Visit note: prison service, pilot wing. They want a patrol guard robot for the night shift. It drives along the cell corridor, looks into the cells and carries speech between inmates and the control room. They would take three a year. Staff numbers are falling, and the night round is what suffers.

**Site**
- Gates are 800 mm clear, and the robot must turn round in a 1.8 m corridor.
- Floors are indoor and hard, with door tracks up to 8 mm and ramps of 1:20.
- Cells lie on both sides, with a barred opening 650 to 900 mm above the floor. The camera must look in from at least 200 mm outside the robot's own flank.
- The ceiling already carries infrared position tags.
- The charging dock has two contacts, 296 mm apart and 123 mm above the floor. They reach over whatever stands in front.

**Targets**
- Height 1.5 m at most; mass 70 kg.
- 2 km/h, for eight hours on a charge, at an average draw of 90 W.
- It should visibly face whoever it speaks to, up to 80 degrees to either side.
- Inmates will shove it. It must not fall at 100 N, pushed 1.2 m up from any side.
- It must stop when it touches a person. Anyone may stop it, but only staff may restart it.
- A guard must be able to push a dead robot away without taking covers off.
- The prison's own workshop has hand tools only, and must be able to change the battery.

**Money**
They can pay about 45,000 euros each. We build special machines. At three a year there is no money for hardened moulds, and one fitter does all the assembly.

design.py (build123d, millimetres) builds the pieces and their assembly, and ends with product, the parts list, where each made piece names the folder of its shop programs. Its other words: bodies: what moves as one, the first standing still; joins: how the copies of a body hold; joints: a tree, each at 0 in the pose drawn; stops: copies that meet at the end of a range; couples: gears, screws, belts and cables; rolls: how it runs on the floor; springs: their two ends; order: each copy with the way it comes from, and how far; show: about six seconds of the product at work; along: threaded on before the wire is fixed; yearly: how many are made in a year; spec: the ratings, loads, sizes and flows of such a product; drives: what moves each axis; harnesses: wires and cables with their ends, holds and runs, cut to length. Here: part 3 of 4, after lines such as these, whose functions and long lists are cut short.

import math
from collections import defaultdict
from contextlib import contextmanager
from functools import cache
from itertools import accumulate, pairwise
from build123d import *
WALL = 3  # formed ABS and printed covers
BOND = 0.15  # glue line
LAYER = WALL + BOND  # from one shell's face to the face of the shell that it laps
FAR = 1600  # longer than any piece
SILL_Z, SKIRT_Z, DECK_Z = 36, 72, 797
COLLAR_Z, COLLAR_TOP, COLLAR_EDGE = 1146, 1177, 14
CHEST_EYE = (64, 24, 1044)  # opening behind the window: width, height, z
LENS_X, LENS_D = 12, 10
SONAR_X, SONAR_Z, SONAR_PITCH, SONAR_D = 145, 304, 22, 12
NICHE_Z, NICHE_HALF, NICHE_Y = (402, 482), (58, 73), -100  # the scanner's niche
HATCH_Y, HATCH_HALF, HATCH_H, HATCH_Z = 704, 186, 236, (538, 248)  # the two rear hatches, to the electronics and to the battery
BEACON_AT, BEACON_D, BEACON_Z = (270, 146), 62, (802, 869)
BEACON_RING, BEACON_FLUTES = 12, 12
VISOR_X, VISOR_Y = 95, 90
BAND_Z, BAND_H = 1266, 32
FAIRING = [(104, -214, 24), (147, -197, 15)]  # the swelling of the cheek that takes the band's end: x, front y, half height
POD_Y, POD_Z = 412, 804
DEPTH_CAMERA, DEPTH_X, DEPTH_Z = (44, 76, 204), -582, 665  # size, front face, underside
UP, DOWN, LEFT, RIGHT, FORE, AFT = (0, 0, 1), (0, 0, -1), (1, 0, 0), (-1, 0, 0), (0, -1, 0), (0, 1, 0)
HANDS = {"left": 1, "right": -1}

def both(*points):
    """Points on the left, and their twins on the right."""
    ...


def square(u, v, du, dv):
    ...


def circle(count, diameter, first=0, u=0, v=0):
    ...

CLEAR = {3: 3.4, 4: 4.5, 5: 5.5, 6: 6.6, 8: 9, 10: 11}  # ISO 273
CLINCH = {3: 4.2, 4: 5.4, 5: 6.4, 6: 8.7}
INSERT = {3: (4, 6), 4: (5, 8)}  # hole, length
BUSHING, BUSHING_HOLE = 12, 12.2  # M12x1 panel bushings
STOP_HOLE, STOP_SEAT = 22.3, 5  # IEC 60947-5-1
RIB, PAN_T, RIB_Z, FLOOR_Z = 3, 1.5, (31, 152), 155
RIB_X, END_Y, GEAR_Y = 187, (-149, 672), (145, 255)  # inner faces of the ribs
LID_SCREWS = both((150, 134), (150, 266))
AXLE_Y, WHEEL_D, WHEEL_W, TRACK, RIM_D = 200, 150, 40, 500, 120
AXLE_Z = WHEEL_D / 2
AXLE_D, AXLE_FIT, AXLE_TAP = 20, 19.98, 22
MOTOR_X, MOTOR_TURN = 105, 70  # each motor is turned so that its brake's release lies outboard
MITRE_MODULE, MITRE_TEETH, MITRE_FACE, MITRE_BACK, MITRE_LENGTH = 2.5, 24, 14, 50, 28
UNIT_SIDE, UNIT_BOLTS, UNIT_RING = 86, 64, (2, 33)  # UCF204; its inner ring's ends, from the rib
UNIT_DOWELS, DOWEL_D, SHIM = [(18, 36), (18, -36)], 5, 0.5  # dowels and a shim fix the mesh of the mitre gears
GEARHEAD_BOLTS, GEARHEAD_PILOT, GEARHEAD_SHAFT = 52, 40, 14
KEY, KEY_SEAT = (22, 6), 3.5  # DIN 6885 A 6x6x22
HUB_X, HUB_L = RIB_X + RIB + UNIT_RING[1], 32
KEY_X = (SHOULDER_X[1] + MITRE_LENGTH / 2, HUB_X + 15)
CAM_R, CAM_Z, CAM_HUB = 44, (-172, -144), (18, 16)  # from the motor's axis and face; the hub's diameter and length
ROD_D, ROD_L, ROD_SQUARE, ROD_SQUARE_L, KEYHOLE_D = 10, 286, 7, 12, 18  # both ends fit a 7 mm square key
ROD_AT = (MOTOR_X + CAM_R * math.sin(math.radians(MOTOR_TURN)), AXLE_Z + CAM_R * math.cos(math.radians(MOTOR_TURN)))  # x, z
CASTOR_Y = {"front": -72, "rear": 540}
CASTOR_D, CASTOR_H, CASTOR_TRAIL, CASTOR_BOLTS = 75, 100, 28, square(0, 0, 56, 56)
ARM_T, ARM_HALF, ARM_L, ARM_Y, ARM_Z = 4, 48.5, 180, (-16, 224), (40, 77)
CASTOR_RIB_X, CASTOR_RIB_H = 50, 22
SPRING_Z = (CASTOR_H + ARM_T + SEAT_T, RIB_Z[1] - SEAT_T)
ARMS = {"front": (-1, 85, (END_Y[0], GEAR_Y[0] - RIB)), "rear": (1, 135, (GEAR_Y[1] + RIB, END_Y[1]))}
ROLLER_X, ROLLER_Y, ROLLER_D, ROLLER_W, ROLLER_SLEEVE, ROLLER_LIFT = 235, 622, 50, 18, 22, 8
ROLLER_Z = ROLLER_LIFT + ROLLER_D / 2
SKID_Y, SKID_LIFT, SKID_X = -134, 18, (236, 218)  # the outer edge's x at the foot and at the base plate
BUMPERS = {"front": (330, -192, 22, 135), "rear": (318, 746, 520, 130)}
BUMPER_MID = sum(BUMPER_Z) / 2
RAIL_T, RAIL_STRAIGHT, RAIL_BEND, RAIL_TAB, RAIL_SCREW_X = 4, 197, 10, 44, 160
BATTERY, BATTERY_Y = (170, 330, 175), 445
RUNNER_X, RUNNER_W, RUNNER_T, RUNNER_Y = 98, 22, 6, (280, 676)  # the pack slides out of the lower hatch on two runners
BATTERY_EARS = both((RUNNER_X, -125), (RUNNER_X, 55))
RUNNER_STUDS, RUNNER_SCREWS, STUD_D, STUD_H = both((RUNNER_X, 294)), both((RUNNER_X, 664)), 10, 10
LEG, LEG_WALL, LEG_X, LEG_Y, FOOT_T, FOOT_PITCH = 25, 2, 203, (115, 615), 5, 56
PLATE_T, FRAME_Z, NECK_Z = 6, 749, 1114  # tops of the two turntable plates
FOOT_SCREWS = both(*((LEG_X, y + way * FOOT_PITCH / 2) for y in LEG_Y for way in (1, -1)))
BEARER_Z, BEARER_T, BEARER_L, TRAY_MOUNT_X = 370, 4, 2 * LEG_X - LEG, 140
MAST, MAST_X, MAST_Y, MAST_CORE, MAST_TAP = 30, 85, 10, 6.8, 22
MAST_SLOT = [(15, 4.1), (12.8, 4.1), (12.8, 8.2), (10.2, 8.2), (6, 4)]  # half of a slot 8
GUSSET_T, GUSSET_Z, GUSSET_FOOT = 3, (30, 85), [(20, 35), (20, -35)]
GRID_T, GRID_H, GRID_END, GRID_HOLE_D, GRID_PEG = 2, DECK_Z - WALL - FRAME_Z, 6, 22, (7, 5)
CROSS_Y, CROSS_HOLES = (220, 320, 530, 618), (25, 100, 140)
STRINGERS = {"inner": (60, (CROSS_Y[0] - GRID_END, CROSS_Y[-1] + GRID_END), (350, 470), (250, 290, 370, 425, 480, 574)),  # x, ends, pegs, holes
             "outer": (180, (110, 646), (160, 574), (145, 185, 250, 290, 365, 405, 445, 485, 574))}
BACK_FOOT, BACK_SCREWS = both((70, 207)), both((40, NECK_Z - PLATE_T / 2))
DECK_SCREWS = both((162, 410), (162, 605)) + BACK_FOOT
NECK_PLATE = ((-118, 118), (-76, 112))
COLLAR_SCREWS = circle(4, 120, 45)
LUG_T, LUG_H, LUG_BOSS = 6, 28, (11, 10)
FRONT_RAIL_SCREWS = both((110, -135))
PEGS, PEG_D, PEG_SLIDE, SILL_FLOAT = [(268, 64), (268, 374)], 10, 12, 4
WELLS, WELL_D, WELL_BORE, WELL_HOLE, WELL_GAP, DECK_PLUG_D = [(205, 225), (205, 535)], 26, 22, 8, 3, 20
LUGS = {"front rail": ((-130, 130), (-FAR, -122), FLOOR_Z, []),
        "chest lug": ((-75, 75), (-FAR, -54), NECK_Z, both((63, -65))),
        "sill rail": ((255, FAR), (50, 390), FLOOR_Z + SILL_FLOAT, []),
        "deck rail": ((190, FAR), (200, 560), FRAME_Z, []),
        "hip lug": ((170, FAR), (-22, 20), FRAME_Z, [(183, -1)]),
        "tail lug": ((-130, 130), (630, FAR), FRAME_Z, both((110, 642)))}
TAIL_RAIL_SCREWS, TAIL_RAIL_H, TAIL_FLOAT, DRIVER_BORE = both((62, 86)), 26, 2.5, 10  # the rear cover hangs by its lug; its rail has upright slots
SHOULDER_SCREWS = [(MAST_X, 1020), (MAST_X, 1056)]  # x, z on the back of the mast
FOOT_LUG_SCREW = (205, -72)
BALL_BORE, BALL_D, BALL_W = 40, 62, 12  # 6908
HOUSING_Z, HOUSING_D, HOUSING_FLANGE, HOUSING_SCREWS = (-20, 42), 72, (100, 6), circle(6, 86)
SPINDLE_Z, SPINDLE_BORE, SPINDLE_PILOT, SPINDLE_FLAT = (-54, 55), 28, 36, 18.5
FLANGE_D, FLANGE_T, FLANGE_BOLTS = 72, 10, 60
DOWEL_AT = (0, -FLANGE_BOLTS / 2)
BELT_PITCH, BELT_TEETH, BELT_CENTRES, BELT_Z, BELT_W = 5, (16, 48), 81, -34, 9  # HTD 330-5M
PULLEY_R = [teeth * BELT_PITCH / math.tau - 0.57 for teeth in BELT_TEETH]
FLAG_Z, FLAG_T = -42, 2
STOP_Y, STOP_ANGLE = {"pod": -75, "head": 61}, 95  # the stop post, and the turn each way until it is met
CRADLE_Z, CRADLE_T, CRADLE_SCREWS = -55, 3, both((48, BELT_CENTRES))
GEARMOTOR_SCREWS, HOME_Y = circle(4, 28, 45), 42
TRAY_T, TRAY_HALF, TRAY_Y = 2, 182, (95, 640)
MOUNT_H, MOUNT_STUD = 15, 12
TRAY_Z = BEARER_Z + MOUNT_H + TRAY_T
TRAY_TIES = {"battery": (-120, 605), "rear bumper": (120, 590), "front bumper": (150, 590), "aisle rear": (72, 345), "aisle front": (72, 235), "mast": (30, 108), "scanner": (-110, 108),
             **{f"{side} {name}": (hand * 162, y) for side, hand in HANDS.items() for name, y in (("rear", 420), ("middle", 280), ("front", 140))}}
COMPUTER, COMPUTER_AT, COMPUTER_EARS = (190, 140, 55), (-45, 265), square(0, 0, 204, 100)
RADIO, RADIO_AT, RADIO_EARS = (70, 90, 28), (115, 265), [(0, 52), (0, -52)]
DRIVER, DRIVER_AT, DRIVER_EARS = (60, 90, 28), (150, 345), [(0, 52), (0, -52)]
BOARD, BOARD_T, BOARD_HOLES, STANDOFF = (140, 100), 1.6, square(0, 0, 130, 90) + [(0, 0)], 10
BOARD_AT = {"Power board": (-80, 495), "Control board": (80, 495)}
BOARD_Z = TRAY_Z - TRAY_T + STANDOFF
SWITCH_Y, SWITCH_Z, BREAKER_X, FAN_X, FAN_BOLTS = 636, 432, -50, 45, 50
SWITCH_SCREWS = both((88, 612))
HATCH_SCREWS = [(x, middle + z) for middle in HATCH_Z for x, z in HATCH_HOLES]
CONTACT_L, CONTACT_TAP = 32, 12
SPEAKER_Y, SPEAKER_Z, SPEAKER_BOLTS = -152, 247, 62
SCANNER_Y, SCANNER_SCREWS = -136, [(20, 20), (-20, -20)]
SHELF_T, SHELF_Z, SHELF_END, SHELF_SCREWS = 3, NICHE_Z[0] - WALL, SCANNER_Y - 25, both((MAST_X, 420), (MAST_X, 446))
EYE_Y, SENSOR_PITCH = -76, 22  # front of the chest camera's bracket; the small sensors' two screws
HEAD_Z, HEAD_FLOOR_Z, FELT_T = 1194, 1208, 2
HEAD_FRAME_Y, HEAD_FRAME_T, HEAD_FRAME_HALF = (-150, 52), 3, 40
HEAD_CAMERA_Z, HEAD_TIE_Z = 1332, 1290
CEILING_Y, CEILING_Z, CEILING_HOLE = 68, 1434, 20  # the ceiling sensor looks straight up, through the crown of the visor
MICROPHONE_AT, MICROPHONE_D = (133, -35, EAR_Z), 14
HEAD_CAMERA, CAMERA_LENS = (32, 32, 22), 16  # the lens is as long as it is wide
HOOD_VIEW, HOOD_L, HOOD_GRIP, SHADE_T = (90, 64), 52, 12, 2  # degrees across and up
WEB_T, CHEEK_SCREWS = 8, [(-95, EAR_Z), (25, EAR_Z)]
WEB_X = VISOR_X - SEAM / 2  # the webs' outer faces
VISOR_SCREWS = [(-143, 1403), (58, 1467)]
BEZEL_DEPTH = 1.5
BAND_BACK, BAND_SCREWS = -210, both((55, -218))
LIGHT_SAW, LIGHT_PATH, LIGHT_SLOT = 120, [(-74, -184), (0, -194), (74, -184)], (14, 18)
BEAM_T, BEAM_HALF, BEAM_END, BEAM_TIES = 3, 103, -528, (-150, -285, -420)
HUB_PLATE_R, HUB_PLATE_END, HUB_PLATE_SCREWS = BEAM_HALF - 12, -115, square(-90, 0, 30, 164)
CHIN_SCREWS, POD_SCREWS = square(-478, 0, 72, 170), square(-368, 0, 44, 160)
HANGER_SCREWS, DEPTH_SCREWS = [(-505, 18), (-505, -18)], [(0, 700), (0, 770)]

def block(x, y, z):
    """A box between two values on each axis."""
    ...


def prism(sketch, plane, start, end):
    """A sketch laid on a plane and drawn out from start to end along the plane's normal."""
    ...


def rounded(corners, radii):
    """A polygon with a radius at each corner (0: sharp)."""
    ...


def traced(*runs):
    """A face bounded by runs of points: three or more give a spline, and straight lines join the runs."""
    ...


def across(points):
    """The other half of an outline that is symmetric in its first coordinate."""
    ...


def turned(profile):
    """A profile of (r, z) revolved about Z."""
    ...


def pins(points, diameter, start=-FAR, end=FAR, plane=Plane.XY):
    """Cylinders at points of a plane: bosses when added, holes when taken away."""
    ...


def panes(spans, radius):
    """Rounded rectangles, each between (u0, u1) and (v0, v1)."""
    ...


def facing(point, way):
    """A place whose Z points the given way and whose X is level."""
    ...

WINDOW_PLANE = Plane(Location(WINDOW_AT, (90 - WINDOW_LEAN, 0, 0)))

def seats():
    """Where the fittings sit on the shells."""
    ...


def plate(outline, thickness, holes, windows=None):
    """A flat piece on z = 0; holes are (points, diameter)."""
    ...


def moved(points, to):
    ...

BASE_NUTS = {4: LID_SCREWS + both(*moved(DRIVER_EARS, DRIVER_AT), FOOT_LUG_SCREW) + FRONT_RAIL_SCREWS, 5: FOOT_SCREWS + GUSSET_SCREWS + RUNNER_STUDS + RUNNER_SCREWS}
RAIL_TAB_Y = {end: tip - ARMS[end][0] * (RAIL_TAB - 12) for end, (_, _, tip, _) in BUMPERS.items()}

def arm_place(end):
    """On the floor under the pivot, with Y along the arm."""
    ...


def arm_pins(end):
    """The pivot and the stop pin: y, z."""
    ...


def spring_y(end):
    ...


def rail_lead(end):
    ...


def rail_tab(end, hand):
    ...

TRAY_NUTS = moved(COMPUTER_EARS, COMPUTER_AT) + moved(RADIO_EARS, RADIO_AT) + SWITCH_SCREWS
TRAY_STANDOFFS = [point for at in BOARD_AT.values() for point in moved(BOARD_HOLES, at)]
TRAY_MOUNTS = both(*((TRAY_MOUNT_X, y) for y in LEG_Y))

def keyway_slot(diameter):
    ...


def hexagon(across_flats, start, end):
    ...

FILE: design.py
def stack(start, *steps, hole=0):
    """Cylinders on Z, one on the other: (diameter, end)."""
    with BuildPart() as part:
        for diameter, end in steps:
            add(pins([(0, 0)], diameter, start, end))
            start = end
        if hole:
            Hole(hole / 2)
    return part.part


def cap_screw(d, length):
    head_d, key = {3: (5.5, 2.5), 4: (7, 3), 5: (8.5, 4), 6: (10, 5), 8: (13, 6), 10: (16, 8)}[d]
    return stack(-length, (d, 0), (head_d, d)) - hexagon(key, d / 2, d)


def button_screw(d, length):
    rim, high = 0.95 * d, 0.55 * d
    return turned([(0, -length), (d / 2, -length), (d / 2, 0), (rim, 0), (rim, 0.15 * high), (0.8 * rim, 0.65 * high), (0.45 * rim, high), (0, high)]) - hexagon(0.625 * d, high / 3, high)


def set_screw(d, length):
    return stack(-length, (d, 0)) - hexagon(d / 2, -d / 2, 0)


def nut(d, across_flats, height):
    return hexagon(across_flats, 0, height) - pins([(0, 0)], d)


def nylon_nut(d):
    across_flats, height, collar, top = {4: (7, 3.2, 6.6, 5), 6: (10, 5.2, 9.4, 7), 10: (16, 8.4, 15, 11.4)}[d]
    return nut(d, across_flats, height) + stack(height, (collar, top), hole=d)


def ring(inner, outer, height):
    return stack(0, (outer, height), hole=inner)


def clinch_nut(d):
    return stack(-0.9, (CLINCH[d], 0), {4: (7.9, 2), 5: (8.7, 2), 6: (11, 4)}[d], hole=d)


def insert(d):
    return stack(-INSERT[d][1], (INSERT[d][0], 0), hole=d)


def spacer_post(length):
    return hexagon(7, 0, length) + stack(-6, (4, 0)) - pins([(0, 0)], 4, length - 12, length)


def make_rubber_mount():
    return stack(-MOUNT_STUD, (6, 0), (20, MOUNT_H)) - pins([(0, 0)], 6, MOUNT_H - 9, MOUNT_H)


def hole_plug(hole, depth, head):
    return stack(-depth, (hole + 0.4, 0), (hole + 5, head)) - pins([(0, 0)], hole - 4, -depth, 0)


def make_slot_nut():
    """For slot 8; z = 0 bears on the slot's lips."""
    side = [(3.9, 1.5), (3.9, 0), (7.8, 0), (7.8, -2.3), (4.5, -5.5)]
    return prism(rounded(side + across(side), 0), Plane.XZ, -10, 10) - pins([(0, 0)], 5)


def make_key():
    with BuildPart() as part:
        with BuildSketch(Plane.YZ):
            SlotOverall(*KEY, rotation=90)
        extrude(amount=KEY[1])
    return part.part


def make_lock_nut():
    with BuildPart() as part:
        add(ring(BALL_BORE, 58, 9))
        with PolarLocations(29, 4, 45):
            Box(5, 6, 30, mode=Mode.SUBTRACT)
    return part.part


# ---- Bought drive parts
def make_bearing_housing():
    with BuildPart() as part:
        add(plate(panes([((-UNIT_SIDE / 2, UNIT_SIDE / 2),) * 2], 11), 11, [(square(0, 0, UNIT_BOLTS, UNIT_BOLTS), 12), (UNIT_DOWELS, DOWEL_D)]))
        add(turned([(0, 11), (32, 11), (29, 25.5), (0, 25.5)]))
        Hole(14.55)
    return part.part


def make_bearing_ring():
    return stack(UNIT_RING[0], (29, UNIT_RING[1]), hole=AXLE_D) - pins([(0, 29.3)], 5, 0, 20, Plane.YZ)


def mitre_gear(bore_d):
    """A straight mitre gear on its back face, with a tooth and the keyway toward +X."""
    pitch_r, root2 = MITRE_MODULE * MITRE_TEETH / 2, math.sqrt(2)
    cone, apex, pressure = pitch_r * root2, Vector(0, 0, MITRE_BACK), math.radians(20)
    flank = []
    for height in (-1.4, -0.6, 0.2, 1):
        r = cone + height * MITRE_MODULE
        roll = math.acos(min(cone * math.cos(pressure) / r, 1))
        half = (math.pi * MITRE_MODULE / 2 - 0.15) / 2 / cone + math.tan(pressure) - pressure - math.tan(roll) + roll
        flank.append((r * math.cos(half) - cone, r * math.sin(half)))
    tooth = traced(flank, [(u, -v) for u, v in flank[::-1]])
    heel = Plane((pitch_r, 0, MITRE_BACK - pitch_r), x_dir=(1, 0, 1), z_dir=(-1, 0, 1)) * tooth
    toe, drop = 1 - MITRE_FACE / cone, 1.25 * MITRE_MODULE / root2
    root = Vector(pitch_r - drop, 0, MITRE_BACK - pitch_r - drop)
    small = apex + (root - apex) * toe
    with BuildPart() as one:
        loft([heel.face(), scale(heel, toe, about=apex, mode=Mode.PRIVATE).face()])
    with BuildPart() as part:
        add(turned([(0, 0), (20, 0), (20, 14), (root.X - root.Z + 14, 14), (root.X, root.Z), (small.X, small.Z), (small.X - small.Z + MITRE_LENGTH, MITRE_LENGTH), (0, MITRE_LENGTH)]))
        with PolarLocations(0, MITRE_TEETH):
            add(one.part)
        add([pins([(0, 0)], bore_d), keyway_slot(bore_d)], mode=Mode.SUBTRACT)
    return part.part


def make_motor_gear():
    return mitre_gear(GEARHEAD_SHAFT) - pins([(0, 7)], 5, 0, 30, Plane.YZ)


def make_wheel_motor():
    """Encoder, brake with the lug of its release cam and the cam's switch, motor and planetary gearhead; the face is z = 0."""
    with BuildPart() as part:
        add(stack(-192, (44, CAM_Z[0]), (56, -140), (60, 0), (GEARHEAD_PILOT, 3)))
        add(prism(panes([((-30.5, 30.5),) * 2], 7), Plane.XY, -140, -58))
        add(prism(panes([((20, CAM_R + 25), (-11, 11))], 3), Plane.XY, *CAM_Z))
        add([pins([(0, 0)], 17.05, -25, 3), pins(circle(4, GEARHEAD_BOLTS, 45), 5, -11, 0), pins([(CAM_R, 0)], 12.05, *CAM_Z)], mode=Mode.SUBTRACT)
    return part.part


def make_brake_cam():
    """Its hub stands on z = 0, and takes the release rod's square."""
    half, mouth = ROD_SQUARE / 2 + 0.1, CAM_HUB[1]
    with BuildPart() as part:
        add(stack(CAM_Z[0] - CAM_Z[1], (12, 0.05), CAM_HUB))
        add([block((-half, half), (-half, half), (mouth - ROD_SQUARE_L - 1, mouth)), pins([(0, mouth - ROD_SQUARE_L / 2)], 5, 0, FAR, Plane.YZ)], mode=Mode.SUBTRACT)
    return part.part


def make_wheel_motor_shaft():
    return stack(-24.9, (17, 8), (GEARHEAD_SHAFT, 35)) + block((0, 9), (-2.5, 2.5), (10, 33))


def make_castor_plate():
    with BuildPart() as part:
        add(Pos(0, 0, CASTOR_H - 3) * plate(panes([((-38, 38),) * 2], 8), 3, [(CASTOR_BOLTS, CLEAR[6])]))
        add(stack(CASTOR_H - 20, (20, CASTOR_H - 18.05), (12, CASTOR_H - 10), (54, CASTOR_H - 3)))
    return part.part


def make_castor_fork():
    cheek = rounded([(-18, CASTOR_H - 14), (CASTOR_TRAIL - 6, CASTOR_D / 2 - 11), (CASTOR_TRAIL + 12, CASTOR_D / 2 - 8), (20, CASTOR_H - 14)], [0, 8, 8, 0])
    with BuildPart() as part:
        add(stack(CASTOR_H - 18, (56, CASTOR_H - 10), hole=12.1))
        add([prism(cheek, Plane.YZ, 14, 17), prism(cheek, Plane.YZ, -17, -14), pins([(CASTOR_TRAIL, CASTOR_D / 2)], 8, -19, 19, Plane.YZ)])
    return part.part


def tread(outer, inner, width):
    with BuildPart() as part:
        Cylinder(outer / 2, width)
        fillet(part.edges().filter_by(GeomType.CIRCLE), 5)
        Hole(inner / 2)
    return part.part


def make_gearmotor():
    return stack(-98, (30, -84), (35, -38), (36, 0), (16, 2)) - [pins([(0, 0)], 6.05, -12, 2), pins(GEARMOTOR_SCREWS, 3, -7, 0)]


def make_gearmotor_shaft():
    return stack(-11.9, (6, 27)) - block((-5, 5), (2.5, 5), (6, 30))


def pulley(teeth, radius):
    with BuildPart() as part:
        with BuildSketch(Plane.XY.offset(BELT_Z)):
            Circle(radius)
            with PolarLocations(radius - 0.6, teeth):
                Circle(1.55, mode=Mode.SUBTRACT)
        extrude(amount=6, both=True)
    return part.part


def make_motor_pulley():
    with BuildPart() as part:
        add([pulley(BELT_TEETH[0], PULLEY_R[0]), stack(BELT_Z - 14, (18, BELT_Z - 7), (30, BELT_Z - 6), (18, BELT_Z + 6), (30, BELT_Z + 7))])
        add([pins([(0, 0)], 6), pins([(0, BELT_Z - 10.5)], 4, -20, 0, Plane.XZ)], mode=Mode.SUBTRACT)
    return part.part


def make_spindle_pulley():
    with BuildPart() as part:
        add([pulley(BELT_TEETH[1], PULLEY_R[1]), stack(BELT_Z, (56, HOUSING_Z[0] - 1), (45, HOUSING_Z[0]))])
        add([pins([(0, 0)], BALL_BORE + 0.03), pins([(0, BELT_Z + 9.5)], 4, 0, 40, Plane.XZ)], mode=Mode.SUBTRACT)
    return part.part


def make_belt():
    """Its teeth are left out"""
    small, large = PULLEY_R
    sin = (large - small) / BELT_CENTRES
    cos = math.sqrt(1 - sin ** 2)
    with BuildPart() as part:
        with BuildSketch(Plane.XY.offset(BELT_Z)):
            for back, mode in ((1.7, Mode.ADD), (0, Mode.SUBTRACT)):
                with BuildLine():
                    wheel = ThreePointArc(*((x * (large + back), y * (large + back)) for x, y in ((-cos, sin), (0, -1), (cos, sin))))
                    pinion = ThreePointArc(*((x * (small + back), BELT_CENTRES + y * (small + back)) for x, y in ((cos, sin), (0, 1), (-cos, sin))))
                    Line(wheel @ 1, pinion @ 0)
                    Line(pinion @ 1, wheel @ 0)
                make_face(mode=mode)
        extrude(amount=BELT_W / 2, both=True)
    return part.part


# ---- Bought electric units
def case(size, radius=4):
    with BuildPart() as part:
        with BuildSketch():
            RectangleRounded(*size[:2], radius)
        extrude(amount=size[2])
    return part.part


def eared(size, ears, fins=0):
    """A case on a flange with screw holes"""
    with BuildPart() as part:
        add([case(size), case([max(side, 2 * abs(ear) + 14) for side, ear in zip(size, ears[0])] + [2])])
        add(pins(ears, CLEAR[4]), mode=Mode.SUBTRACT)
        if fins:
            with Locations((0, 0, size[2])), GridLocations(10, 0, fins, 1):
                Box(6, size[1], 14, mode=Mode.SUBTRACT)
    return part.part


def make_battery():
    with BuildPart() as part:
        add([case(BATTERY, 8), plate(panes([((-108, 108), (-140, 70))], 6), 3, [(BATTERY_EARS, CLEAR[5])])])
    return part.part


def sensor(size, lens=0):
    """A small case with two tapped holes in its back, z = 0"""
    with BuildPart() as part:
        add(case(size))
        if lens:
            add(stack(size[2], (CAMERA_LENS, size[2] + lens)))
        add(pins(both((SENSOR_PITCH / 2, 0)), 3, 0, 8), mode=Mode.SUBTRACT)
    return part.part


def make_chest_camera():
    return sensor((48, 22, 44)) + pins(both((LENS_X, 0)), LENS_D, 44, 64)


def make_depth_camera():
    deep, wide, high = DEPTH_CAMERA
    with BuildPart() as part:
        add(block((DEPTH_X, DEPTH_X + deep), (-wide / 2, wide / 2), (DEPTH_Z, DEPTH_Z + high)))
        fillet(part.faces().sort_by(Axis.X)[0].edges(), 6)
        add(pins([(0, DEPTH_Z + z) for z in (55, 115, 145)], 18, DEPTH_X, DEPTH_X + 1, Plane.YZ), mode=Mode.SUBTRACT)  # projector and lenses
        add(pins(DEPTH_SCREWS, 4, DEPTH_X + deep - 11, 0, Plane.YZ), mode=Mode.SUBTRACT)
    return part.part


def make_laser_scanner():
    with BuildPart() as part:
        add([case((50, 50, 30)), turned([(0, 30), (23, 30), (23, 36), (20, 38), (20, 66), (17, 70), (0, 70)])])
        add([pins(SCANNER_SCREWS, 3, 0, 7), pins(both((9, 18)), 6, 24, 26, Plane.XZ)], mode=Mode.SUBTRACT)
    return part.part


def make_sonar():
    cans = both((SONAR_PITCH / 2, 0))
    return Pos(0, 0, -17) * case((44, 20, 5), 2) + pins(cans, SONAR_D, -12, -0.5)


def make_speaker():
    with BuildPart() as part:
        add([case((78, 78, 3), 8), turned([(0, 3), (35, 3), (20, 18), (23, 18), (23, 32), (0, 32)])])
        add([turned([(0, 0), (34, 0), (10, 14), (0, 11)]), pins(square(0, 0, SPEAKER_BOLTS, SPEAKER_BOLTS), CLEAR[3])], mode=Mode.SUBTRACT)
    return part.part


def make_beacon():
    height, lens = BEACON_Z[1] - BEACON_Z[0], BEACON_D - 3
    with BuildPart() as part:
        add(stack(-22, (BUSHING, 0), (BEACON_D, BEACON_RING), (lens, height)))
        fillet(part.edges().sort_by(Axis.Z)[-1], 6)
        add(pins(circle(BEACON_FLUTES, lens + 7, 180 / BEACON_FLUTES), 10, BEACON_RING + 3, height), mode=Mode.SUBTRACT)
    return part.part


def make_key_switch():
    return stack(-28, (BUSHING, 0), (17, 2.5)) - block((-0.8, 0.8), (-4, 4), (0, 3))


def make_stop_button():
    return turned([(0, -32), (11, -32), (11, 0), (15, 0), (15, 8), (10, 8), (10, 14), (20, 16), (20, 23), (14, 27), (0, 28)])


def make_breaker():
    return Pos(0, 0, -32) * case((34, 20, 32), 2) + stack(0, (BUSHING, 11), (8, 20))


def make_fan():
    with BuildPart() as part:
        add(plate(panes([((-30, 30),) * 2], 4), 15, [([(0, 0)], 57), (square(0, 0, FAN_BOLTS, FAN_BOLTS), 4.3)]))
        add(stack(0, (26, 14)))
        with PolarLocations(20, 7), Locations(Location((0, 0, 7), (40, 0, 0))):
            Box(18, 14, 1)
    return part.part


# ---- Sockets of the bought units, in their own coordinates: plug, mouth, way out
MOUTHS = {"SB50": (36, 16.4, 15), "XT30": (10.6, 5.6, 6), "MR30": (12, 5.8, 6), "Micro-Fit 2x1": (7.2, 4.2, 6), "USB-A": (12.5, 5.1, 12), "micro USB": (7.5, 2.6, 6), "RJ45": (12, 9, 13),
          **{f"JST PH {count}": (2 * count + 2, 4.8, 4.5) for count in (2, 3, 4)}, **{f"JST XH {count}": (2.5 * count + 2.6, 6, 5) for count in (2, 3, 4, 6, 9)}}
PORT_Y, PORT_Z = COMPUTER[1] / 2, 24

SOCKETS = {
    "Battery": {"out": ("SB50", (-40, BATTERY[1] / 2, 115), AFT)},
    "Wheel motor": {"release": ("JST PH 2", (CAM_R + 19, 0, CAM_Z[0]), DOWN)},
    "Wheel driver": {"power": ("XT30", (-18, -45, 14), FORE), "CAN": ("JST XH 3", (21, -45, 14), FORE), "safety": ("JST XH 4", (1, -45, 14), FORE),
                     "phases": ("MR30", (-18, 45, 14), AFT), "feedback": ("JST XH 9", (12, 45, 14), AFT)},
    "Computer": {name: (kind, (x, way[1] * PORT_Y, PORT_Z), way) for way, ports in (
        (AFT, (("power", "Micro-Fit 2x1", -40), ("right CAN", "JST XH 3", -75), ("left CAN", "JST XH 3", 78), ("serial", "JST PH 3", 50), ("depth camera", "USB-A", 25), ("rear camera", "USB-A", -15))),
        (FORE, (("speaker", "JST XH 2", -78), ("scanner", "USB-A", -55), ("network", "RJ45", -25), ("chest camera", "USB-A", 15), ("head camera", "USB-A", 36), ("ceiling", "USB-A", 57), ("microphones", "JST PH 4", 78))))
        for name, kind, x in ports},
    "Wireless unit": {"network": ("RJ45", (-18, -RADIO[1] / 2, 15), FORE)},
    "Gearmotor": {"in": ("JST XH 6", (0, 0, -98), DOWN)},
    "Depth camera": {"in": ("micro USB", (DEPTH_X + DEPTH_CAMERA[0], 0, POD_Z + 36), LEFT)},
    "Camera": {"in": ("micro USB", (-16, 0, 13), RIGHT)},
    "Chest camera": {"in": ("micro USB", (-24, 0, 13), RIGHT)},
    "Rear camera": {"in": ("micro USB", (0, 0, -24), DOWN)},
    "Ceiling sensor": {"in": ("micro USB", (0, -21.3, 12), FORE)},
    "Microphone": {"in": ("JST PH 2", (0, 0, 0), UP)},
    "Laser scanner": {"in": ("micro USB", (0, 25, 15), AFT)},
    "Sonar": {"in": ("JST PH 4", (0, 0, -17), DOWN)},
    "Speaker": {"in": ("JST XH 2", (0, 0, 32), UP)},
    "Beacon": {"in": ("JST PH 2", (0, 0, -22), DOWN)},
    "Key switch": {"in": ("JST PH 4", (0, 0, -28), DOWN)},
    "Stop button": {"in": ("JST XH 4", (0, 0, -32), DOWN)},
}


def socketed(piece, shape):
    with BuildPart() as part:
        add(shape)
        for kind, mouth, way in SOCKETS[piece].values():
            wide, high, deep = MOUTHS[kind]
            with Locations(facing(mouth, way) * Pos(0, 0, -deep / 2)):
                Box(wide, high, deep, mode=Mode.SUBTRACT)
                Box(wide - 3, 0.6, deep)  # the row of contacts
    return part.part


# ---- Where each copy goes, in the order of assembly
# Screws, studs and shaft nuts without a nylon ring go in with a threadlocker that plastics bear.
# Inserts are set with heat and tyres are stretched over the rims' lips; "press" stands for both
PLACES, BODIES, JOINS, BENCHES = defaultdict(list), defaultdict(list, base=[]), [], [[]]
HERE, FLIP = Location(), Rot(180, 0, 0)


def put(piece, places=HERE, way=None, travel=40, body="base", together=False, step=None, **joins):
    """Places copies of a piece as one step of the order, or together with the step before, and gives their names."""
    places = places if isinstance(places, list) else [places]
    names = [f"{piece}-{len(PLACES[piece]) + k + 1}" for k in range(len(places))]
    PLACES[piece] += places
    BODIES[body] += names
    JOINS.extend([name, other, kind] for kind, others in joins.items() for other in others for name in names)
    if together:
        BENCHES[-1][-1]["put"] += names
    else:
        BENCHES[-1].append({"put": list(names), **(step or ({"from": list(way), "travel": travel} if way else {}))})
    return names


def drive(piece, places, travel=25, **words):
    """Puts copies that come in along their own Z."""
    places = places if isinstance(places, list) else [places]
    return put(piece, places, tuple(places[0].z_axis.direction), travel, **words)


@contextmanager
def bench(name, way=None, travel=0, path=None):
    """A group that is built aside and then fitted."""
    BENCHES.append([])
    yield
    steps = BENCHES.pop()
    BENCHES[-1] += [{"group": name, "steps": steps}, {"put": [f"@{name}"], **({"path": path} if path else {"from": list(way), "travel": travel})}]


def on(points, z, place=HERE):
    return [place * Pos(u, v, z) for u, v in points]


def under(points, z, place=HERE):
    return [spot * FLIP for spot in on(points, z, place)]


def fit_base_frame():
    top = put("Base plate", Pos(0, 0, RIB_Z[1]))
    with bench("ribs", DOWN, 20):
        cross = put("Motor rib", Plane.XZ.offset(-GEAR_Y[1] - RIB).location, weld=top)
        centre = put("Centre rib", Plane.YZ.offset(-RIB / 2).location, FORE, weld=cross)
        cross += put("Gear rib", Plane.XZ.offset(-GEAR_Y[0]).location, FORE, weld=top + centre)
        sides = put("Side rib", Plane.YZ.offset(RIB_X).location, LEFT, weld=top + cross)
        sides += put("Side rib", Plane.YZ.offset(-RIB_X - RIB).location, RIGHT, weld=top + cross)
    ends = put("End rib", [Plane.XZ.offset(-y).location for y in (END_Y[0], END_Y[1] + RIB)], DOWN, 140, weld=top + sides)
    for end, *ribs in zip(ARMS, ends, cross[::-1]):
        put(f"{end.title()} castor rib", [Plane.YZ.offset(x).location for x in (CASTOR_RIB_X, -CASTOR_RIB_X - RIB)], DOWN, 140, weld=top + ribs)
    for side, hand in zip(sides, HANDS.values()):
        put("Front skid", Plane((0, SKID_Y + hand * RIB / 2, 0), x_dir=(hand, 0, 0), z_dir=(0, -hand, 0)).location, DOWN, 140, weld=top + [side])
    put("Gear pan", Pos(0, 0, RIB_Z[0] - PAN_T), DOWN, weld=cross)
    for d, points in BASE_NUTS.items():
        drive(f"Clinch nut M{d}", under(points, RIB_Z[1]), press=top)
    for side, hand in zip(sides, HANDS.values()):
        drive("Clinch nut M5", [facing((hand * RIB_X, y, BUMPER_MID), (-hand, 0, 0)) for y in RAIL_TAB_Y.values()], press=[side])
    drive("Clinch nut M5", [facing((x, END_Y[1], z), FORE) for x, z in TAIL_RAIL_SCREWS], press=ends[1:])


def axle_place(hand):
    """Z runs outward along the axle, X up."""
    return Plane((0, AXLE_Y, AXLE_Z), x_dir=UP, z_dir=(hand, 0, 0)).location


def cam_place(hand):
    """At the back of a brake, on its release cam: Z runs aft, X down."""
    return Plane((hand * ROD_AT[0], GEAR_Y[1] + RIB - CAM_Z[0], ROD_AT[1]), x_dir=DOWN, z_dir=AFT).location


def fit_wheel_drives():
    bolts = square(0, 0, UNIT_BOLTS, UNIT_BOLTS)
    for side, hand in HANDS.items():
        put("Bearing housing", axle_place(hand) * Pos(0, 0, RIB / 2), UP, 130)
        put("Bearing ring", axle_place(hand) * Pos(0, 0, RIB / 2), body=f"{side} wheel", together=True)
    drive("Long dowel", on(UNIT_DOWELS, -12, axle_place(1)), 30, press=["Centre rib-1"])
    drive("Screw M10x40", on(bolts, RIB / 2 + 11, axle_place(1)), 70)
    drive("Nut M10", under(bolts, -RIB / 2 - 11, axle_place(1)))
    for side, hand in HANDS.items():
        axle, wheel, rotor, outward = axle_place(hand), f"{side} wheel", f"{side} motor", (hand, 0, 0)
        motor = Plane((hand * MOTOR_X, GEAR_Y[1] + RIB, AXLE_Z), x_dir=UP, z_dir=FORE).location
        pinion = motor * Pos(0, 0, GEAR_Y[1] + RIB - AXLE_Y - MITRE_BACK)
        casing = motor * Rot(0, 0, -hand * MOTOR_TURN)
        put("Wheel motor", casing, step={"path": [[0, 40, 0], [0, 0, -180]]})
        put("Wheel motor shaft", motor, body=rotor, together=True)
        put("Brake cam", cam_place(hand), body=f"{side} release", together=True)
        drive("Screw M5x12", on(circle(4, GEARHEAD_BOLTS, 45), RIB, casing), 130)
        drive("Blanking plug", facing((hand * MOTOR_X, GEAR_Y[0] - RIB, AXLE_Z), FORE), press=["Gear rib-1"])
        put("Motor gear", pinion, body=rotor, step={"path": [[0, -32, 0], [0, 0, 130]]})
        drive("Set screw M5x10", pinion * facing((19, 0, 7), LEFT), body=rotor)
        keyed = axle * Rot(0, 0, 180 / MITRE_TEETH)
        keys = [keyed * Pos(AXLE_D / 2 - KEY_SEAT, 0, x) for x in KEY_X]
        with bench(f"{side} axle", outward, 290):
            shaft = put("Axle", keyed, body=wheel)
            put("Key", keys[0], tuple(keyed.x_axis.direction), body=wheel, press=shaft)
            put("Axle gear", keyed * Pos(0, 0, MOTOR_X + MITRE_BACK) * FLIP, outward, 140, body=wheel)
            put("Shim", keyed * Pos(0, 0, MOTOR_X + MITRE_BACK), outward, 110, body=wheel)
            put("Axle spacer", keyed * Pos(0, 0, MOTOR_X + MITRE_BACK + SHIM), outward, 110, body=wheel)
        outer = axle * Pos(0, 0, RIB_X + RIB)
        put("Bearing housing", outer, outward, 100)
        put("Bearing ring", outer, body=wheel, together=True)
        drive("Short dowel", on(UNIT_DOWELS, -RIB, outer), press=[f"Side rib-{1 if hand > 0 else 2}"])
        drive("Screw M10x30", on(bolts, 11, outer), 35)
        drive("Nut M10", under(bolts, -RIB, outer), 30)
        for unit in (axle * Pos(0, 0, RIB / 2), outer):
            drive("Set screw M5x5", unit * facing((AXLE_FIT / 2 + 5, 0, 29.3), LEFT), body=wheel)
        put("Key", keys[1], tuple(keyed.x_axis.direction), 10, body=wheel, press=shaft)
        with bench(f"{side} wheel", outward, 70):
            hub = put("Wheel hub", keyed * Pos(0, 0, HUB_X), body=wheel)
            put("Tyre", keyed * Pos(0, 0, TRACK / 2), outward, 50, body=wheel, press=hub)
        drive("Thick washer", axle * Pos(0, 0, HUB_X + HUB_L), body=wheel)
        drive("Screw M8x20", axle * Pos(0, 0, HUB_X + HUB_L + 3), body=wheel)
    put("Gear lid", Pos(0, 0, FLOOR_Z), UP)
    drive("Screw M4x8", on(LID_SCREWS, FLOOR_Z + TRAY_T))


def fit_releases():
    for side, hand in HANDS.items():
        mouth, turns = cam_place(hand) * Pos(0, 0, CAM_HUB[1]), {"body": f"{side} release"}
        drive("Arm bush", facing((hand * ROD_AT[0], END_Y[1] + RIB, ROD_AT[1]), AFT), press=["End rib-2"])
        drive("Release rod", mouth * Pos(0, 0, -ROD_SQUARE_L), ROD_L, **turns)
        drive("Set screw M5x5", mouth * facing((ROD_SQUARE / 2 + 5, 0, -ROD_SQUARE_L / 2), LEFT), 70, **turns)


def fit_rollers():
    put("Tie bar", facing((-RIB_X, ROLLER_Y, ROLLER_Z), LEFT), DOWN)
    for side, hand in HANDS.items():
        middle = facing((hand * ROLLER_X, ROLLER_Y, ROLLER_Z), (hand, 0, 0))
        drive("Roller spacer", middle * Pos(0, 0, RIB_X + RIB - ROLLER_X))
        drive("Roller sleeve", middle)
        put("Roller", middle, body=f"{side} roller", together=True)
        drive("Screw M8x80", middle * Pos(0, 0, ROLLER_SLEEVE / 2), 90)


def fit_castors():
    for end, y in CASTOR_Y.items():
        at, spring, swings, top = Pos(0, y), Pos(0, spring_y(end)), {"body": f"{end} arm"}, CASTOR_H + ARM_T
        drive("Spring seat", spring * Pos(0, 0, RIB_Z[1]) * FLIP)
        drive("Screw M5x12", spring * Pos(0, 0, FLOOR_Z))
        with bench(f"{end} castor", DOWN, 160):
            arm = put("Castor arm", arm_place(end), **swings)
            drive("Clinch nut M6", on(CASTOR_BOLTS, top, at), press=arm, **swings)
            for hand in HANDS.values():
                drive("Arm bush", facing((hand * ARM_HALF, *arm_pins(end)[0]), (hand, 0, 0)), press=arm, **swings)
            drive("Spring seat", spring * Pos(0, 0, top), **swings)
            drive("Screw M5x12", spring * Pos(0, 0, CASTOR_H) * FLIP, **swings)
            put("Castor plate", at, DOWN, **swings)
            put("Castor fork", at, body=f"{end} fork", together=True)
            put("Castor wheel", at * facing((0, CASTOR_TRAIL, CASTOR_D / 2), LEFT), body=f"{end} castor", together=True)
            drive("Screw M6x12", under(CASTOR_BOLTS, CASTOR_H - 3, at), **swings)
            drive("Castor spring", spring * Pos(0, 0, SPRING_Z[0]))
            drive("Castor pin", on(arm_pins(end), -CASTOR_RIB_X, Plane.YZ.location), 110)
        for hand in HANDS.values():
            drive("Screw M6x12", [facing((hand * (CASTOR_RIB_X + RIB), *pin), (hand, 0, 0)) for pin in arm_pins(end)], 160)


def fit_bumpers():
    for end, y in zip(BUMPERS, END_Y):
        name, outward, screws = end.title(), (0, ARMS[end][0], 0), both((RAIL_SCREW_X, 0))
        rib = facing((0, y, BUMPER_MID), outward)
        with bench(f"{end} bumper", DOWN, 70):
            rail = put(f"{name} bumper rail")
            drive("Clinch nut M5", on(screws, RIB + RAIL_T, rib), press=rail)
            drive("Grommet", rail_lead(end) * Pos(0, 0, -RAIL_T) * FLIP, press=rail)
            with bench(f"{end} foam", outward, 230):
                put(f"{name} contact strip", way=DOWN, glue=put(f"{name} bumper", glue=rail))
        drive("Screw M5x10", under(screws, 0, rib))
        for hand in HANDS.values():
            drive("Screw M5x10", rail_tab(end, hand))


def fit_unit(piece, at, ears, z):
    put(piece, Pos(*at, z), UP)
    drive("Screw M4x8", on(moved(ears, at), z + 2))


def fit_drivers():
    for at in both(DRIVER_AT):
        fit_unit("Wheel driver", at, DRIVER_EARS, FLOOR_Z)
    drive("Battery stud", on(RUNNER_STUDS, FLOOR_Z))
    drive("Screw M5x16", on(RUNNER_STUDS, FLOOR_Z + STUD_H))


def fit_battery():
    with bench("battery", AFT, 460):
        put("Battery", Pos(0, BATTERY_Y, FLOOR_Z + RUNNER_T))
        put("Battery runner", on(both((RUNNER_X, 0)), FLOOR_Z), DOWN)
        drive("Screw M5x8", on(moved(BATTERY_EARS, (0, BATTERY_Y)), FLOOR_Z + RUNNER_T + 3))
    drive("Screw M5x12", on(RUNNER_SCREWS, FLOOR_Z + RUNNER_T))


def fit_upper_frames():
    legs = both(*((LEG_X, y) for y in LEG_Y))
    with bench("equipment frame", UP, 200):
        top = put("Frame plate", Pos(0, 0, FRAME_Z - PLATE_T))
        stringers = []
        for name, (x, *_) in STRINGERS.items():
            stringers += put(f"{name.title()} stringer", [Plane.YZ.offset(hand * x - GRID_T / 2).location * Pos(0, FRAME_Z) for hand in HANDS.values()], UP, weld=top)
        put("Cross web", [Plane.XZ.offset(-y - GRID_T / 2).location * Pos(0, FRAME_Z) for y in CROSS_Y], UP, 60, weld=top + stringers)
        tubes = put("Leg", on(legs, FLOOR_Z + FOOT_T), DOWN, weld=top)
        for k, y in enumerate(LEG_Y):
            put("Bearer", Pos(0, y + LEG / 2, BEARER_Z) * FLIP, (FORE, AFT)[k], weld=tubes[k::2])
        for tube, foot in zip(tubes, on(legs, FLOOR_Z)):
            put("Leg foot", foot, DOWN, weld=[tube])
    for screws in (FOOT_SCREWS[:4], FOOT_SCREWS[4:]):
        drive("Screw M5x12", on(screws, FLOOR_Z + FOOT_T))
    lip = MAST / 2 - MAST_SLOT[1][0]
    for hand in HANDS.values():
        put("Mast post", Pos(hand * MAST_X, MAST_Y, FLOOR_Z), UP, 650)
        drive("Screw M8x20", under([(hand * MAST_X, MAST_Y)], RIB_Z[1]))
        for z in (FLOOR_Z, FRAME_Z):
            gusset = Pos(hand * (MAST_X + MAST / 2), MAST_Y, z) * Rot(0, 0, 90 - 90 * hand)
            put("Slot nut", [gusset * facing((-lip, 0, height), LEFT) for height in GUSSET_Z], UP, NECK_Z - z)
            put("Gusset", gusset, UP)
            drive("Screw M5x10", [gusset * facing((GUSSET_T, 0, height), LEFT) for height in GUSSET_Z])
            drive("Screw M5x10", on(GUSSET_FOOT, GUSSET_T, gusset))
    front = facing((0, MAST_Y - MAST / 2, 0), FORE)
    put("Slot nut", on(SHELF_SCREWS, -lip, front), UP, NECK_Z - SHELF_Z)
    with bench("scanner", FORE, 60):  # it is levelled in the mast's slots
        scanner = Pos(0, SCANNER_Y, NICHE_Z[0])
        put("Scanner bracket")
        put("Scanner niche", way=UP, travel=70)
        put("Laser scanner", scanner, FORE, 70)
        drive("Screw M3x12", under(SCANNER_SCREWS, -WALL - SHELF_T, scanner))
    drive("Screw M5x10", on(SHELF_SCREWS, SHELF_T, front))
    eye = front * Pos(0, CHEST_EYE[2])
    put("Slot nut", on(both((MAST_X, 0)), -lip, eye), UP, 90)
    with bench("chest camera", FORE, 60):
        put("Eye bracket", Pos(0, 0, CHEST_EYE[2]))
        fit_sensor("Chest camera", facing((0, EYE_Y, CHEST_EYE[2]), FORE), 2, "base")
    drive("Screw M5x10", on(both((MAST_X, 0)), 2, eye))
    put("Slot nut", [facing((x, MAST_Y + MAST / 2 - lip, z), AFT) for x, z in both(*SHOULDER_SCREWS)], UP, 110)


def fit_sensor(piece, place, thickness, body):
    drive(piece, place, body=body)
    drive("Screw M3x8", under(both((SENSOR_PITCH / 2, 0)), -thickness, place), body=body)


def fit_turntable(body, at, angle):
    """The drive of the head or the pod; angle is where its spindle stands from the middle of its travel."""
    turn, motor, rotor = at * Rot(0, 0, angle), at * Pos(0, BELT_CENTRES), f"{body} motor"
    with bench(f"{body} spindle", UP, 70):
        housing = put("Turntable housing", at)
        lower, upper = (at * Pos(0, 0, z) for z in (HOUSING_Z[0], HOUSING_Z[1] - BALL_W))
        put("Outer ring", lower, DOWN, press=housing)
        put("Inner ring", lower, body=body, together=True)
        put("Bearing spacer", lower * Pos(0, 0, BALL_W), UP, 60, body=body)
        put("Outer ring", upper, UP, press=housing)
        put("Inner ring", upper, body=body, together=True)
        spindle = put("Spindle", turn, UP, 110, body=body)
        drive("Dowel", turn * Pos(*DOWEL_AT, SPINDLE_Z[1] - 7), body=body, press=spindle)
    drive("Screw M4x12", on(HOUSING_SCREWS, HOUSING_FLANGE[1], at))
    put("Spindle pulley", turn, DOWN, body=body)
    put("Home flag", turn * Pos(0, 0, FLAG_Z), DOWN, body=body)
    drive("Lock nut", turn * Pos(0, 0, FLAG_Z) * FLIP, body=body)
    drive("Set screw M4x8", turn * facing((0, -SPINDLE_FLAT - 8, BELT_Z + 9.5), FORE), body=body)
    drive("Stop post", at * Pos(0, STOP_Y[body]))
    foot = at * Pos(0, STOP_Y[body], -PLATE_T) * FLIP
    if body == "pod":  # its long arm prises harder
        drive("Thick washer", foot)
        foot *= Pos(0, 0, 3)
    drive("Screw M8x20", foot)
    with bench(f"{body} drive", DOWN, 60):
        cradle = put("Motor cradle", at)
        drive("Clinch nut M4", under(CRADLE_SCREWS, -PLATE_T - CRADLE_T, at), press=cradle)
        put("Gearmotor", motor * Pos(0, 0, CRADLE_Z), DOWN)
        put("Gearmotor shaft", motor * Pos(0, 0, CRADLE_Z), body=rotor, together=True)
        drive("Screw M3x8", on(GEARMOTOR_SCREWS, CRADLE_Z + CRADLE_T, motor))
        put("Motor pulley", motor, UP, 50, body=rotor)
        drive("Set screw M4x8", motor * facing((0, 10.5, BELT_Z - 10.5), AFT), body=rotor)
        put("Home sensor", at * Pos(0, HOME_Y, FLAG_Z - 1), DOWN)
        drive("Sensor nut", at * Pos(0, HOME_Y, CRADLE_Z + CRADLE_T))
        drive("Sensor nut", at * Pos(0, HOME_Y, CRADLE_Z) * FLIP, 40)
    put("Belt", at, step={"in_place": "threaded"})
    drive("Washer M4", on(CRADLE_SCREWS, 0, at))
    drive("Screw M4x12", on(CRADLE_SCREWS, 0.8, at))


def fit_turntables():
    fit_turntable("pod", Pos(0, POD_Y, FRAME_Z), 90)
    with bench("neck", UP, 170):
        put("Neck plate", Pos(0, 0, NECK_Z - PLATE_T))
        fit_turntable("head", Pos(0, 0, NECK_Z), 0)
    drive("Screw M8x20", on(both((MAST_X, MAST_Y)), NECK_Z))


def fit_tray():
    drive("Rubber mount", on(TRAY_MOUNTS, BEARER_Z))
    drive("Nut M6", under(TRAY_MOUNTS, BEARER_Z - BEARER_T))
    with bench("tray", path=[[0, 0, 10], [0, 660, 0]]):
        tray = put("Tray", Pos(0, 0, TRAY_Z - TRAY_T))
        drive("Clinch nut M4", under(TRAY_NUTS, TRAY_Z - TRAY_T), press=tray)
        put("Standoff", on(TRAY_STANDOFFS, TRAY_Z - TRAY_T), DOWN, press=tray)
        fit_unit("Computer", COMPUTER_AT, COMPUTER_EARS, TRAY_Z)
        fit_unit("Wireless unit", RADIO_AT, RADIO_EARS, TRAY_Z)
        fit_unit("Switch panel", (0, 0), SWITCH_SCREWS, TRAY_Z)
        breaker, fan = (facing((x, SWITCH_Y - 2, SWITCH_Z), AFT) for x in (BREAKER_X, FAN_X))
        put("Breaker", breaker, FORE)
        drive("Bushing nut", breaker * Pos(0, 0, 2))
        drive("Fan", fan * FLIP)
        corners = square(0, 0, FAN_BOLTS, FAN_BOLTS)
        drive("Screw M4x25", on(corners, 2, fan), 30)
        drive("Nut M4", under(corners, -15, fan))
        for board, at in BOARD_AT.items():
            put(board, Pos(*at, BOARD_Z), UP)
            drive("Screw M3x8", on(moved(BOARD_HOLES, at), BOARD_Z + BOARD_T))
    drive("Screw M6x10", on(TRAY_MOUNTS, TRAY_Z), 120)


def lug_places(name, side):
    _, _, z, screws = LUGS[name]
    return under([(HANDS.get(side, 1) * x, y) for x, y in screws], z)


def bond_lug(name, shell, way, side=""):
    piece = f"{name.capitalize()} {side}".strip()
    with bench(piece.lower(), way, 150):
        drive("Insert M4", lug_places(name, side), press=put(piece, glue=shell))


def screw_lug(name, side=""):
    drive("Screw M4x12", [place * Pos(0, 0, PLATE_T) for place in lug_places(name, side)])


def screw_down(x, y):
    """A screw into the base plate; the driver comes in upright through the open side."""
    put("Screw M4x12", Pos(x, y, FLOOR_Z + LUG_T), step={"path": [[0, 0, 45], [math.copysign(400, x) - x, -5 - y, 0]]})


def fit_bushing(piece, place, wall, nut="Bushing nut"):
    drive(piece, place, 40)
    drive(nut, place * Pos(0, 0, -wall - 0.1) * FLIP, 35)


def fit_front():
    with bench("front", FORE, 200):
        shell = put("Front shell")
        panel = put("Front panel", way=FORE, glue=shell)
        chest = put("Chest", way=FORE, travel=160, glue=shell)
        inside = seats()["chest screw"] * Pos(0, 0, -LAYER - WALL - 0.05) * FLIP
        drive("Button screw M4x16", seats()["chest screw"])
        drive("Wide washer M4", inside)
        drive("Nut M4", inside * Pos(0, 0, 1))
        drive("Chest window", WINDOW_PLANE.location * Pos(0, -3, 1.25 * BOND), glue=chest)
        bond_lug("chest lug", chest, AFT)
        put("Front rail", way=AFT, travel=150, glue=shell)
        held = put("Speaker baffle", way=AFT, travel=150, glue=shell)
        speaker, corners = facing((0, SPEAKER_Y, SPEAKER_Z), AFT), square(0, 0, SPEAKER_BOLTS, SPEAKER_BOLTS)
        drive("Insert M3", on(corners, 0, speaker), press=held)
        drive("Speaker", speaker)
        drive("Screw M3x8", on(corners, 3, speaker))
        for place in seats()["sonar"]:
            put("Sonar", place, tuple(-place.z_axis.direction), glue=panel)
        fit_bushing("Key switch", seats()["key"], WALL)
        for place in seats()["contact"]:
            fit_bushing("Charging contact", place, WALL)
            drive("Screw M4x8", place * Pos(0, 0, -CONTACT_L - 0.8) * FLIP)
    for x, y in FRONT_RAIL_SCREWS:
        screw_down(x, y)
    screw_lug("chest lug")


def fit_flanks():
    for side, hand in HANDS.items():
        outward, inward = (hand, 0, 0), (-hand, 0, 0)
        with bench(f"{side} flank", outward, 260):
            shell = put(f"Torso side {side}")
            flank = put(f"Flank {side}", way=outward, travel=150, glue=shell)
            put(f"Shoulder bead {side}", way=outward, glue=shell)
            bond_lug("hip lug", shell, inward, side)
            put(f"Shoulder lug {side}", way=inward, travel=150, glue=shell)
            put(f"Foot lug {side}", way=inward, glue=flank)
        screw_lug("hip lug", side)
        screw_down(hand * FOOT_LUG_SCREW[0], FOOT_LUG_SCREW[1])
        drive("Screw M5x14", [facing((hand * x, MAST_Y + MAST / 2 + LUG_T, z), AFT) for x, z in SHOULDER_SCREWS], 160)


def fit_sides():
    for side, hand in HANDS.items():
        beacon, outward, inward = Pos(hand * BEACON_AT[0], BEACON_AT[1]), (hand, 0, 0), (-hand, 0, 0)
        with bench(f"{side} side", path=[[0, PEG_SLIDE, 0], [hand * 160, 0, 0]]):
            shell = put(f"Side shell {side}")
            put(f"Side panel {side}", way=outward, travel=110, glue=shell)
            for rail in ("Sill rail", "Deck rail"):
                put(f"{rail} {side}", way=inward, travel=150, glue=shell)
            put(f"Beacon foot {side}", way=UP, glue=shell)
            drive("Beacon", beacon * Pos(0, 0, BEACON_Z[0]))
            drive("Beacon washer", beacon * Pos(0, 0, DECK_Z - 4.2) * FLIP)
            drive("Bushing nut", beacon * Pos(0, 0, DECK_Z - 7.2) * FLIP)
        wells = [(hand * x, y) for x, y in WELLS]
        drive("Wide washer M6", on(wells, FRAME_Z + LUG_T), 60)
        drive("Screw M6x16", on(wells, FRAME_Z + LUG_T + 1.6), 75)
        drive("Deck plug", on(wells, DECK_Z), press=["Deck-1"])


def fit_tail():
    with bench("tail", AFT, 120):
        cover = put("Rear cover")
        put("Tail rail", way=FORE, travel=150, glue=cover)
        bond_lug("tail lug", cover, FORE)
        for x, z in HATCH_SCREWS:
            place = facing((x, HATCH_Y - LAYER, z), AFT)
            drive("Insert M4", place * Pos(0, 0, -10) * FLIP, press=put("Nut block", place, FORE, glue=cover))
        put("Sonar", seats()["tail sonar"], FORE, glue=cover)
        fit_bushing("Rear camera", seats()["camera"], WALL)
    drive("Screw M5x12", [facing((x, END_Y[1] + RIB + LUG_T, z), AFT) for x, z in TAIL_RAIL_SCREWS], 70)
    put("Screw M4x12", [place * Pos(0, 0, PLATE_T) for place in lug_places("tail lug", "")], step={"path": [[0, 0, -130], [0, 150, 0]]})  # through the upper hatch


def fit_deck_and_collar():
    drive("Deck post", on(DECK_SCREWS, FRAME_Z))
    put("Deck", Pos(0, 0, DECK_Z - WALL), step={"path": [[0, 0, 90], [0, 660, 0]]})
    drive("Button screw M4x10", on(DECK_SCREWS[:-2], DECK_Z))
    drive("Collar post", on(COLLAR_SCREWS, NECK_Z))
    collar = put("Collar", way=UP, travel=50)
    drive("Button screw M4x10", on(COLLAR_SCREWS, COLLAR_TOP))
    drive("Felt ring", Pos(0, 0, COLLAR_TOP), glue=collar)


def fit_pod():
    at, floor, pod = Pos(0, POD_Y), POD_Z + BEAM_T, {"body": "pod"}
    with bench("pod arm", UP, 60):
        beam = put("Pod beam", at * Pos(0, 0, POD_Z), **pod)
        drive("Clinch nut M4", under(HANGER_SCREWS, POD_Z, at), press=beam, **pod)
        put("Hub plate", at * Pos(0, 0, floor), UP, **pod)
        drive("Button screw M4x10", under(HUB_PLATE_SCREWS, POD_Z, at), **pod)
        put("Camera hanger", at, RIGHT, 60, **pod)
        drive("Screw M4x8", on(HANGER_SCREWS, floor + 3, at), **pod)
        put("Depth camera", at, RIGHT, **pod)
        drive("Screw M4x12", on(DEPTH_SCREWS, DEPTH_X + DEPTH_CAMERA[0] + 3, at * Plane.YZ.location), **pod)
        with bench("pod chin", DOWN, 160):
            drive("Insert M4", on(CHIN_SCREWS, POD_Z, at), press=put("Pod chin", at, **pod), **pod)
        drive("Screw M4x12", on(CHIN_SCREWS, floor, at), **pod)
    drive("Screw M4x16", on(circle(6, FLANGE_BOLTS, 90), floor + PLATE_T, at), **pod)
    with bench("pod cover", UP, 80):
        cover = put("Pod cover", at, **pod)
        put("Pod cap", at, (-1, 0, 1), 120, glue=cover, **pod)
        drive("Insert M4", under(POD_SCREWS, floor, at), press=put("Pod rib", at, DOWN, 90, glue=cover, **pod), **pod)
    drive("Button screw M4x10", under(POD_SCREWS, POD_Z, at), **pod)


def fit_head():
    turns = {"body": "head"}
    put("Neck ring", way=UP, **turns)
    with bench("head base", UP, 40):
        base = put("Head base", **turns)
        drive("Insert M3", on(BAND_SCREWS, BAND_Z - BAND_H / 2), press=base, **turns)
        for hand in HANDS.values():
            drive("Insert M4", [facing((hand * WEB_X, y, z), (hand, 0, 0)) for y, z in CHEEK_SCREWS], press=base, **turns)
    with bench("head frame", UP, 290):
        frame = put("Head frame", Pos(0, 0, HEAD_FLOOR_Z), **turns)
        fit_sensor("Camera", facing((0, HEAD_FRAME_Y[0], HEAD_CAMERA_Z), FORE), HEAD_FRAME_T, "head")
        put("Lens hood", way=FORE, glue=["Camera-1"], **turns)
        fit_sensor("Ceiling sensor", facing((0, CEILING_Y, CEILING_Z), UP), HEAD_FRAME_T, "head")
    drive("Screw M4x50", on(circle(6, FLANGE_BOLTS), HEAD_FLOOR_Z + HEAD_FRAME_T), 330, **turns)
    with bench("light band", FORE, 60):
        band = Pos(0, 0, BAND_Z - BAND_H / 2)
        put("Light band", band, **turns)
        with bench("light board", AFT, 70):
            put("Light board", band * Pos(0, 0, LIGHT_SLOT[0]), **turns)
            put("Band shade", way=UP, **turns)
    drive("Screw M3x40", on(BAND_SCREWS, BAND_Z + BAND_H / 2 + SHADE_T), 45, **turns)
    with bench("visor", UP, 210):
        visor = put("Visor", **turns)
        for side, hand in HANDS.items():
            rail = put(f"Visor rail {side}", way=DOWN, travel=210, glue=visor, **turns)
            drive("Insert M4", [facing((hand * (WEB_X - WEB_T), y, z), (hand, 0, 0)) for y, z in VISOR_SCREWS], press=rail, **turns)
    for side, hand in HANDS.items():
        outward = (hand, 0, 0)
        drive("Button screw M4x16", [facing((hand * WEB_X, y, z), outward) for y, z in VISOR_SCREWS], **turns)
        with bench(f"{side} cheek", outward, 70):
            cheek = put(f"Cheek {side}", **turns)
            drive("Microphone", facing((hand * MICROPHONE_AT[0], *MICROPHONE_AT[1:]), (-hand, 0, 0)), 50, glue=cheek, **turns)
        drive("Button screw M4x10", [facing((hand * (VISOR_X + 3.5), y, z), outward) for y, z in CHEEK_SCREWS], 70, **turns)
        put(f"Ear bezel {side}", way=outward, travel=60, glue=cheek, **turns)
        drive("Band tip", Plane((hand * (FAIRING[1][0] - BEZEL_DEPTH), 0, BAND_Z), x_dir=AFT, z_dir=outward).location, glue=cheek, **turns)


def fit_hatches():
    with bench("torso back", path=[[0, 50, 0], [0, 0, 30]]):
        put("Torso back")
        fit_bushing("Stop button", seats()["stop"], STOP_SEAT - 0.1, "Stop button nut")
    drive("Screw M3x12", [facing((x, NECK_PLATE[1][1] + 4, z), AFT) for x, z in BACK_SCREWS], 45)
    drive("Button screw M4x16", on(BACK_FOOT, DECK_Z + 4))
    put("Rear hatch", [facing((0, HATCH_Y + WALL, z), FORE) for z in HATCH_Z], AFT)
    drive("Button screw M4x16", [facing((x, HATCH_Y + WALL, z), AFT) for x, z in HATCH_SCREWS])


# The body's covers come off again with deck, collar and head in place; the pod swings out of their way.
for stage in (fit_base_frame, fit_castors, fit_wheel_drives, fit_releases, fit_rollers, fit_bumpers, fit_drivers, fit_upper_frames, fit_turntables, fit_tray,
              fit_deck_and_collar, fit_head, fit_front, fit_flanks, fit_sides, fit_tail, fit_battery, fit_pod, fit_hatches):
    stage()


# ---- Wiring
# Rails
#   BAT     battery, through the 16 A breaker                           25.6 V  14 A    charged at 5 A from the contacts through F1, D1 and D6
#   +24V    BAT through K1 (16 A), which the key switch pulls in        25.6 V  4 A     computer (F3, 1.8 A), converters (F4, 0.5 A), torque enables and U1 (F5), precharge (F9)
#   LOOP    converter U1 of the power board, F11, both brake releases   12 V    0.1 A   coils of the stop relays K2 and K3, and of the start relay K5
#   SAFE    +24V through F8 and the stop relays K2 and K3 (6 A)         25.6 V  1.7 A   coil of K4, wheel brakes (F10, 0.6 A), VM for neck and pod (1 A, 2 A peak)
#   MOTORS  BAT through K4 (30 A), precharged through R2                25.6 V  10 A    wheel drivers (F6, F7; 5 A each, 10 A peak)
#   +12V    converter U3 of the control board                           12 V    0.6 A   beacons, light band, fan, home sensors
#   +5V     converter U4 of the control board                           5 V     0.2 A   controller, encoders, sonars
#   USB     computer                                                    5 V     1.9 A   cameras, scanner, ceiling sensor
# Unit                               driver or input                    harness
#   wheel motors                     wheel drivers (power and CAN)      Left and Right drive; Left and Right phases
#   wheel brakes and encoders        wheel drivers                      Left and Right feedback
#   pod motor, encoder, home sensor  control board U1, J3               Pod drive
#   neck motor, encoder, home sensor control board U2, J4               Left loom
#   sonars                           control board J5, J9               Left loom, Rear sonars
#   stop button                      power board J7: drops K2 and K3    Right loom; both drivers lose their two torque enables, K4 opens and the brakes close
#   bumper strips                    power board J8, J12                Front and Rear bumper; in series with the stop button, one channel above K2's coil and one below K3's, so a short between them trips both
#   brake release switches           power board J10, J11               Left and Right drive; with a brake lifted by hand the stop relays cannot pull in
#   key switch, charging contacts    power board J6, J5                 Right loom; the key's third position starts the drives after any stop, unless K2 or K3 has stayed in
#   beacons, light band, fan         control board Q1 to Q3, J6 to J8   Beacons, Head, Fan
#   cameras and other sensors        computer                           Head, Pod camera, Rear camera, Scanner and speaker
HARNESSES, ONE_CHAIN = [], "one chain: any of its three sockets serves"
SIGNAL, FINE, HEAVY = "AWG22", "AWG24", "AWG16 silicone"
RELEASE_NETS, STOP_NETS = ("FEED", "BRAKED", "LOOP"), [("LOOP", "GND"), *((f"{name}_A", f"{name}_B") for name in ("BUTTON", "FRONT", "STOP"))]  # in the order of each chain


def wired(copy, by, mouth, way, **more):
    """An end on a copy, at a place given in its piece's coordinates."""
    piece, _, number = copy.rpartition("-")
    place = PLACES[piece][int(number) - 1] * facing(mouth, way)
    return {"on": copy, "by": by, "at": list(place.position), "out": list(place.z_axis.direction), "row": list(place.x_axis.direction), **more}


def plug(copy, socket="in", **more):
    return wired(copy, *SOCKETS[copy.rpartition("-")[0]][socket], **more)


def header(board, reference, **more):
    return {"board": f"{board} board-1", "ref": reference, **more}


def tie(copy, at, along):
    return {"tie": copy, "at": list(at), "along": list(along)}


def tray_tie(name, lift=4):
    return tie("Tray-1", (*TRAY_TIES[name], TRAY_Z + lift), FORE)


def mast_tie(hand, z, face, lift=3):
    """The bundle lies beside the slot of that face."""
    return tie(f"Mast post-{1 if hand > 0 else 2}", (facing((hand * MAST_X, MAST_Y, z), face) * Pos(9, 0, MAST / 2 + lift)).position, UP)


def leg_tie(hand, row, z):
    return tie(f"Leg-{row + (1 if hand > 0 else 3)}", (hand * (LEG_X - LEG / 2 - 3), LEG_Y[row], z), UP)

def taped(at, along):
    return {"by": "tape", "on": "Base plate-1", "at": list(at), "along": list(along)}


def fork(at, along):
    return {"at": list(at), "along": list(along)}
